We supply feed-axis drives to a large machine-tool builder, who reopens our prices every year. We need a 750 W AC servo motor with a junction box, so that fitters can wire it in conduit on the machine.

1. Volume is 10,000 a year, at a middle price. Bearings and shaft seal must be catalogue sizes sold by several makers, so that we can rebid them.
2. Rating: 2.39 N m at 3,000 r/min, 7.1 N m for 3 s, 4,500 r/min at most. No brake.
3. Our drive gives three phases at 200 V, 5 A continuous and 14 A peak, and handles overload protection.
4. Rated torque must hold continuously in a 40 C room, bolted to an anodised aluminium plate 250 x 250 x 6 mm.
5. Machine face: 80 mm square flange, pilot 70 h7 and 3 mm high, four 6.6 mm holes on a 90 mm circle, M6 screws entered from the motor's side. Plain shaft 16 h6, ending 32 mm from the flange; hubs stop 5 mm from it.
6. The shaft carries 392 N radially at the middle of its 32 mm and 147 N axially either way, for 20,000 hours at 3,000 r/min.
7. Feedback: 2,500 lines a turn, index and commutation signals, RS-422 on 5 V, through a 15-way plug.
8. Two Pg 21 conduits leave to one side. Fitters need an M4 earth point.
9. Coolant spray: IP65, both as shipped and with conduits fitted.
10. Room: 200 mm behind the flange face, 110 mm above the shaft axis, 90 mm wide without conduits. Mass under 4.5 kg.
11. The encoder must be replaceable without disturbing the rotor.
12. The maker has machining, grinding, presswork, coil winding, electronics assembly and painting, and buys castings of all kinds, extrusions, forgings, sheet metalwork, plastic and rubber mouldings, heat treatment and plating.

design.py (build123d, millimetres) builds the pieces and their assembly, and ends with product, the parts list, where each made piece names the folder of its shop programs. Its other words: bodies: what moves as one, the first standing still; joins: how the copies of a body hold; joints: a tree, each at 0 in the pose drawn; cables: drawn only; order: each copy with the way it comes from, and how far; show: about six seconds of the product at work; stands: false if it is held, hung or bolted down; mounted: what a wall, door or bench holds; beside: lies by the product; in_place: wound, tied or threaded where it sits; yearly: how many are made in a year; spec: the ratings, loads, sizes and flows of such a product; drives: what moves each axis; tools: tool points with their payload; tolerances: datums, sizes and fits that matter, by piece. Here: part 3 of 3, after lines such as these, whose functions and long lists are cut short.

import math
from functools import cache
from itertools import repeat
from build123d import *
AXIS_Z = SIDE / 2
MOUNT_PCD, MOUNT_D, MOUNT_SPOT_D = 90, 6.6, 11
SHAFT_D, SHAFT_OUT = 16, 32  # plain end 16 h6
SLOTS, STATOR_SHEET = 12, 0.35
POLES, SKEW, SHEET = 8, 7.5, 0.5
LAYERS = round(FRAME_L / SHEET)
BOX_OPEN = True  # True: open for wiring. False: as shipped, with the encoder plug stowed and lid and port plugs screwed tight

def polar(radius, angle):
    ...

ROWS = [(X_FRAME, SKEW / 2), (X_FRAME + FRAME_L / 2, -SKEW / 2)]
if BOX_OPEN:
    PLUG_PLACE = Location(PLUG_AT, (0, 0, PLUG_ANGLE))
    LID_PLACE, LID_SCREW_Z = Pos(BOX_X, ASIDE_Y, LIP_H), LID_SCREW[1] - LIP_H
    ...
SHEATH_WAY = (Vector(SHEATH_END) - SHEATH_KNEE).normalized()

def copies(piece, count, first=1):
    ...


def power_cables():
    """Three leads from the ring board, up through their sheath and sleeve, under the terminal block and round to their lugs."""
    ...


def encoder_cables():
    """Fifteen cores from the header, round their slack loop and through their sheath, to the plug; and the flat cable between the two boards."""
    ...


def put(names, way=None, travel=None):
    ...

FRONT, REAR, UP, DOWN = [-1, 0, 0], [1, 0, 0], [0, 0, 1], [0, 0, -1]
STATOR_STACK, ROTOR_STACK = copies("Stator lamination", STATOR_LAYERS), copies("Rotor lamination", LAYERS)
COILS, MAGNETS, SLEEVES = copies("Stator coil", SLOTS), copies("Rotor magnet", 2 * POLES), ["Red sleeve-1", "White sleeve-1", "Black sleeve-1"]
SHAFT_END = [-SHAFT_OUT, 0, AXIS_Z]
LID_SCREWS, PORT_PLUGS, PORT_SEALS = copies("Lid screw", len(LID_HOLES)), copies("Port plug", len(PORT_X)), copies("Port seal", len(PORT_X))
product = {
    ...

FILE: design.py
    # Rails, all from the servo drive, which is left out; it holds the fuses and the overload protection, and the stop button cuts it:
    #   three phases, 200 V, 4 A rated, 12.5 A peak: front port, terminal block U V W, 0.75 mm2 silicone leads, ring board, coils
    #   5 V, 0.3 A: rear port, 15-way plug, encoder cable, encoder board, flat cable, detector board
    #   feedback, RS-422 pairs A B Z U V W: opto-ASIC (amplifiers, comparators with hysteresis, 5 V push-pull outputs), flat cable, two line drivers, the same cable and plug
    #   protective earth: front port, M4 thread under the earth tab, box, its bare feet and eight screws, body; and from the box's bare rim and six screws, the lid
    # The motor ships shut. The installer takes the lid off, puts conduits in place of the port plugs, fits supply wires and earth wire,
    # and screws the lid on again; the motor is not run with the box open. There is no brake and no fan.
    # The flat cable has 8 cores at 1 mm, is rated 105 C and is bared on opposite faces at its two ends; it is 9 wide and is drawn by its thickness
    "cables": power_cables() + encoder_cables(),
    "order": [
        {"group": "wound stator", "steps": [
            put(STATOR_STACK[0]),
            *[put(sheet, REAR, 2) for sheet in STATOR_STACK[1:]],
            put(copies("Slot liner", SLOTS), REAR, 67),
            put("Insulator-1", FRONT, 6),
            put("Insulator-2", REAR, 6),
            {"put": COILS, "in_place": "wound"},
            put(copies("Slot wedge", SLOTS), FRONT, 72),
            put("Ring board-1", REAR, 6)]},
        {"group": "frame", "steps": [
            put("Frame-1"),
            put("Stator pin-1", DOWN, 8),
            put("@wound stator", REAR, 77),
            put("Frame dowel-1", FRONT, 15),
            put("Frame dowel-2", REAR, 16),
            put("Body O-ring-1", FRONT, 12),
            put("Body O-ring-2", REAR, 15)]},
        # each half of the rotor's core is bonded to a pack; a mass maker's die would cut its sheets from the stator's slug
        *[{"group": name, "steps": [put(pack[0]), *[put(sheet, REAR, 2) for sheet in pack[1:]]]} for name, pack in (("front pack", ROTOR_STACK[:LAYERS // 2]), ("rear pack", ROTOR_STACK[LAYERS // 2:]))],
        {"group": "rotor", "steps": [
            put("Shaft-1"),
            put("Balance ring-1", REAR, 105),
            put("Rotor key-1", UP, 10),
            put("@front pack", REAR, 96),
            put("@rear pack", REAR, 66),
            put("Balance ring-2", REAR, 40),
            *[put(magnet, [0, *polar(1, ROWS[k // POLES][1] + 360 * k / POLES)], 5) for k, magnet in enumerate(MAGNETS)],
            {"put": ["Magnet wrap-1"], "in_place": "wound"},
            {"put": ["Magnet wrap-2"], "in_place": "wound"},
            put(["Front bearing inner-1", "Front bearing outer-1"], FRONT, 60),
            put("Shaft circlip-1", FRONT, 45),
            put(["Rear bearing inner-1", "Rear bearing outer-1"], REAR, 16)]},
        {"group": "rear shield", "steps": [
            put("Rear shield-1"),
            put("Shield dowel-1", REAR, 20),
            put("Body O-ring-3", FRONT, 19),
            put("Cover O-ring-1", REAR, 10),
            put("Wave washer-1", FRONT, 15),
            put("Bearing O-ring-1", FRONT, 8)]},
        {"group": "detector board", "steps": [put("Detector board-1"), put("Opto sensor-1", REAR, 3)]},
        {"group": "dust ring", "steps": [put("Dust ring-1"), put("Collimator lens-1", REAR, 9)]},
        {"group": "encoder shaft", "steps": [put("Encoder shaft-1"), put(["Encoder bearing inner-1", "Encoder bearing outer-1"], FRONT, 18)]},
        {"group": "encoder board", "steps": [put("Encoder board-1"), put("Encoder header-1", REAR, 5)]},
        {"group": "encoder", "steps": [
            put("Encoder housing-1"),
            put("@encoder shaft", REAR, 18),
            put(["Encoder bearing inner-2", "Encoder bearing outer-2"], FRONT, 12),
            put("Encoder wave washer-1", FRONT, 7),
            put("Encoder circlip-1", FRONT, 6),
            put("@detector board", REAR, 7),
            put(copies("Detector screw", 2), REAR, 9),
            put("Code disc-1", REAR, 4),
            put("@dust ring", REAR, 7),
            put("@encoder board", REAR, 8),
            put(copies("Board screw", 2), REAR, 20)]},
        *[{"group": f"lug {k}", "steps": [put(f"Ring lug-{k}"), put(sleeve, FRONT, 6)]} for k, sleeve in enumerate(SLEEVES, 1)],
        {"group": "box", "steps": [put("Junction box-1"), put(copies("Foot gasket", 2), DOWN, 5)]},
        *[{"group": f"port plug {k}", "steps": [put(f"Port plug-{k}"), put(seal, [-v for v in PORT_WAY], 10)]} for k, seal in enumerate(PORT_SEALS, 1)],
        put("Front shield-1"),
        put("@rotor", REAR, 72),
        put("Bearing retainer-1", REAR, 113),
        put(copies("Retainer screw", 3), REAR, 20),
        put("Shaft seal-1", FRONT, 41),
        put("@frame", REAR, 110),
        put("Rear housing-1", REAR, 40),
        put("@rear shield", REAR, 21),
        put(copies("Tie bolt", 4), FRONT, 142),
        put("Hot sign-1", [0, -1, 0], 10),
        put("Coupling disc-1", REAR, 23),
        # the motor's shaft is turned until the encoder's tang drops between the jaws
        put("@encoder", REAR, 16),
        # direct current from U to V and W holds the north poles under U's teeth; the encoder is turned in its slots to where track U begins
        put(copies("Encoder screw", 3), REAR, 25),
        # the encoder cable is led out through the cover and plugged in before the cover closes
        put("Encoder cover-1", REAR, 29),
        put(copies("Cover screw", 4), REAR, 43),
        put("@box", UP, 10),
        put(copies("Box screw", 8), UP, 60),
        # both cables pass through box, grip and bush as these go on; the bushes are then tightened, and lugs and plug housing are fitted last
        put(copies("Cable grip", 2), UP, 55),
        put(copies("Cable bush", 2), UP, 52),
        {"put": ["Power sheath-1", "Encoder sheath-1"], "in_place": "threaded"},
        {"put": ["Bundle sleeve-1"], "in_place": "threaded"},
        put("Earth tab-1", UP, 38),
        put("Earth tab screw-1", UP, 43),
        put("Earth label-1", UP, 35),
        put(["Terminal block-1", *copies("Terminal strip", 3)], UP, 28),
        put(copies("Block screw", 4), UP, 33),
        *[put(f"@lug {k}", UP, 25) for k in (1, 2, 3)],
        put(copies("Terminal screw", 3), UP, 26),
        put("Cable cuff-1", [round(v, 3) for v in SHEATH_WAY], 8),
        put("Rim gasket-1", UP, 5),
        put("Encoder plug-1", UP, 25),
        put("Box lid-1", UP, 10),
        put(LID_SCREWS, UP, 15),
        *[put(f"@port plug {k}", PORT_WAY, 15) for k in (1, 2)],
    ],
    "beside": ["Box lid-1", *LID_SCREWS, *PORT_PLUGS, *PORT_SEALS] if BOX_OPEN else [],
    "show": [{"move": {"shaft": 90}, "seconds": 0.8}, {"move": {"shaft": -90}, "seconds": 1}, {"move": {"shaft": 1440}, "seconds": 2.5, "steady": True}, {"move": {"shaft": 0}, "seconds": 1.7}],
    "stands": False,
    "mounted": ["Front shield-1"],
    "spec": {"grams": 3700, "volts": 200, "watts": 750, "mates": [["Front shield-1", f"PCD {MOUNT_PCD}"]],
             "loads": [{"on": "Shaft-1", "newtons": 392, "way": [0, 0, -1], "at": [-SHAFT_OUT / 2, 0, AXIS_Z]}, {"on": "Shaft-1", "newtons": 147, "way": REAR, "at": SHAFT_END}, {"joint": "shaft", "newton_metres": 7.1}]},
}
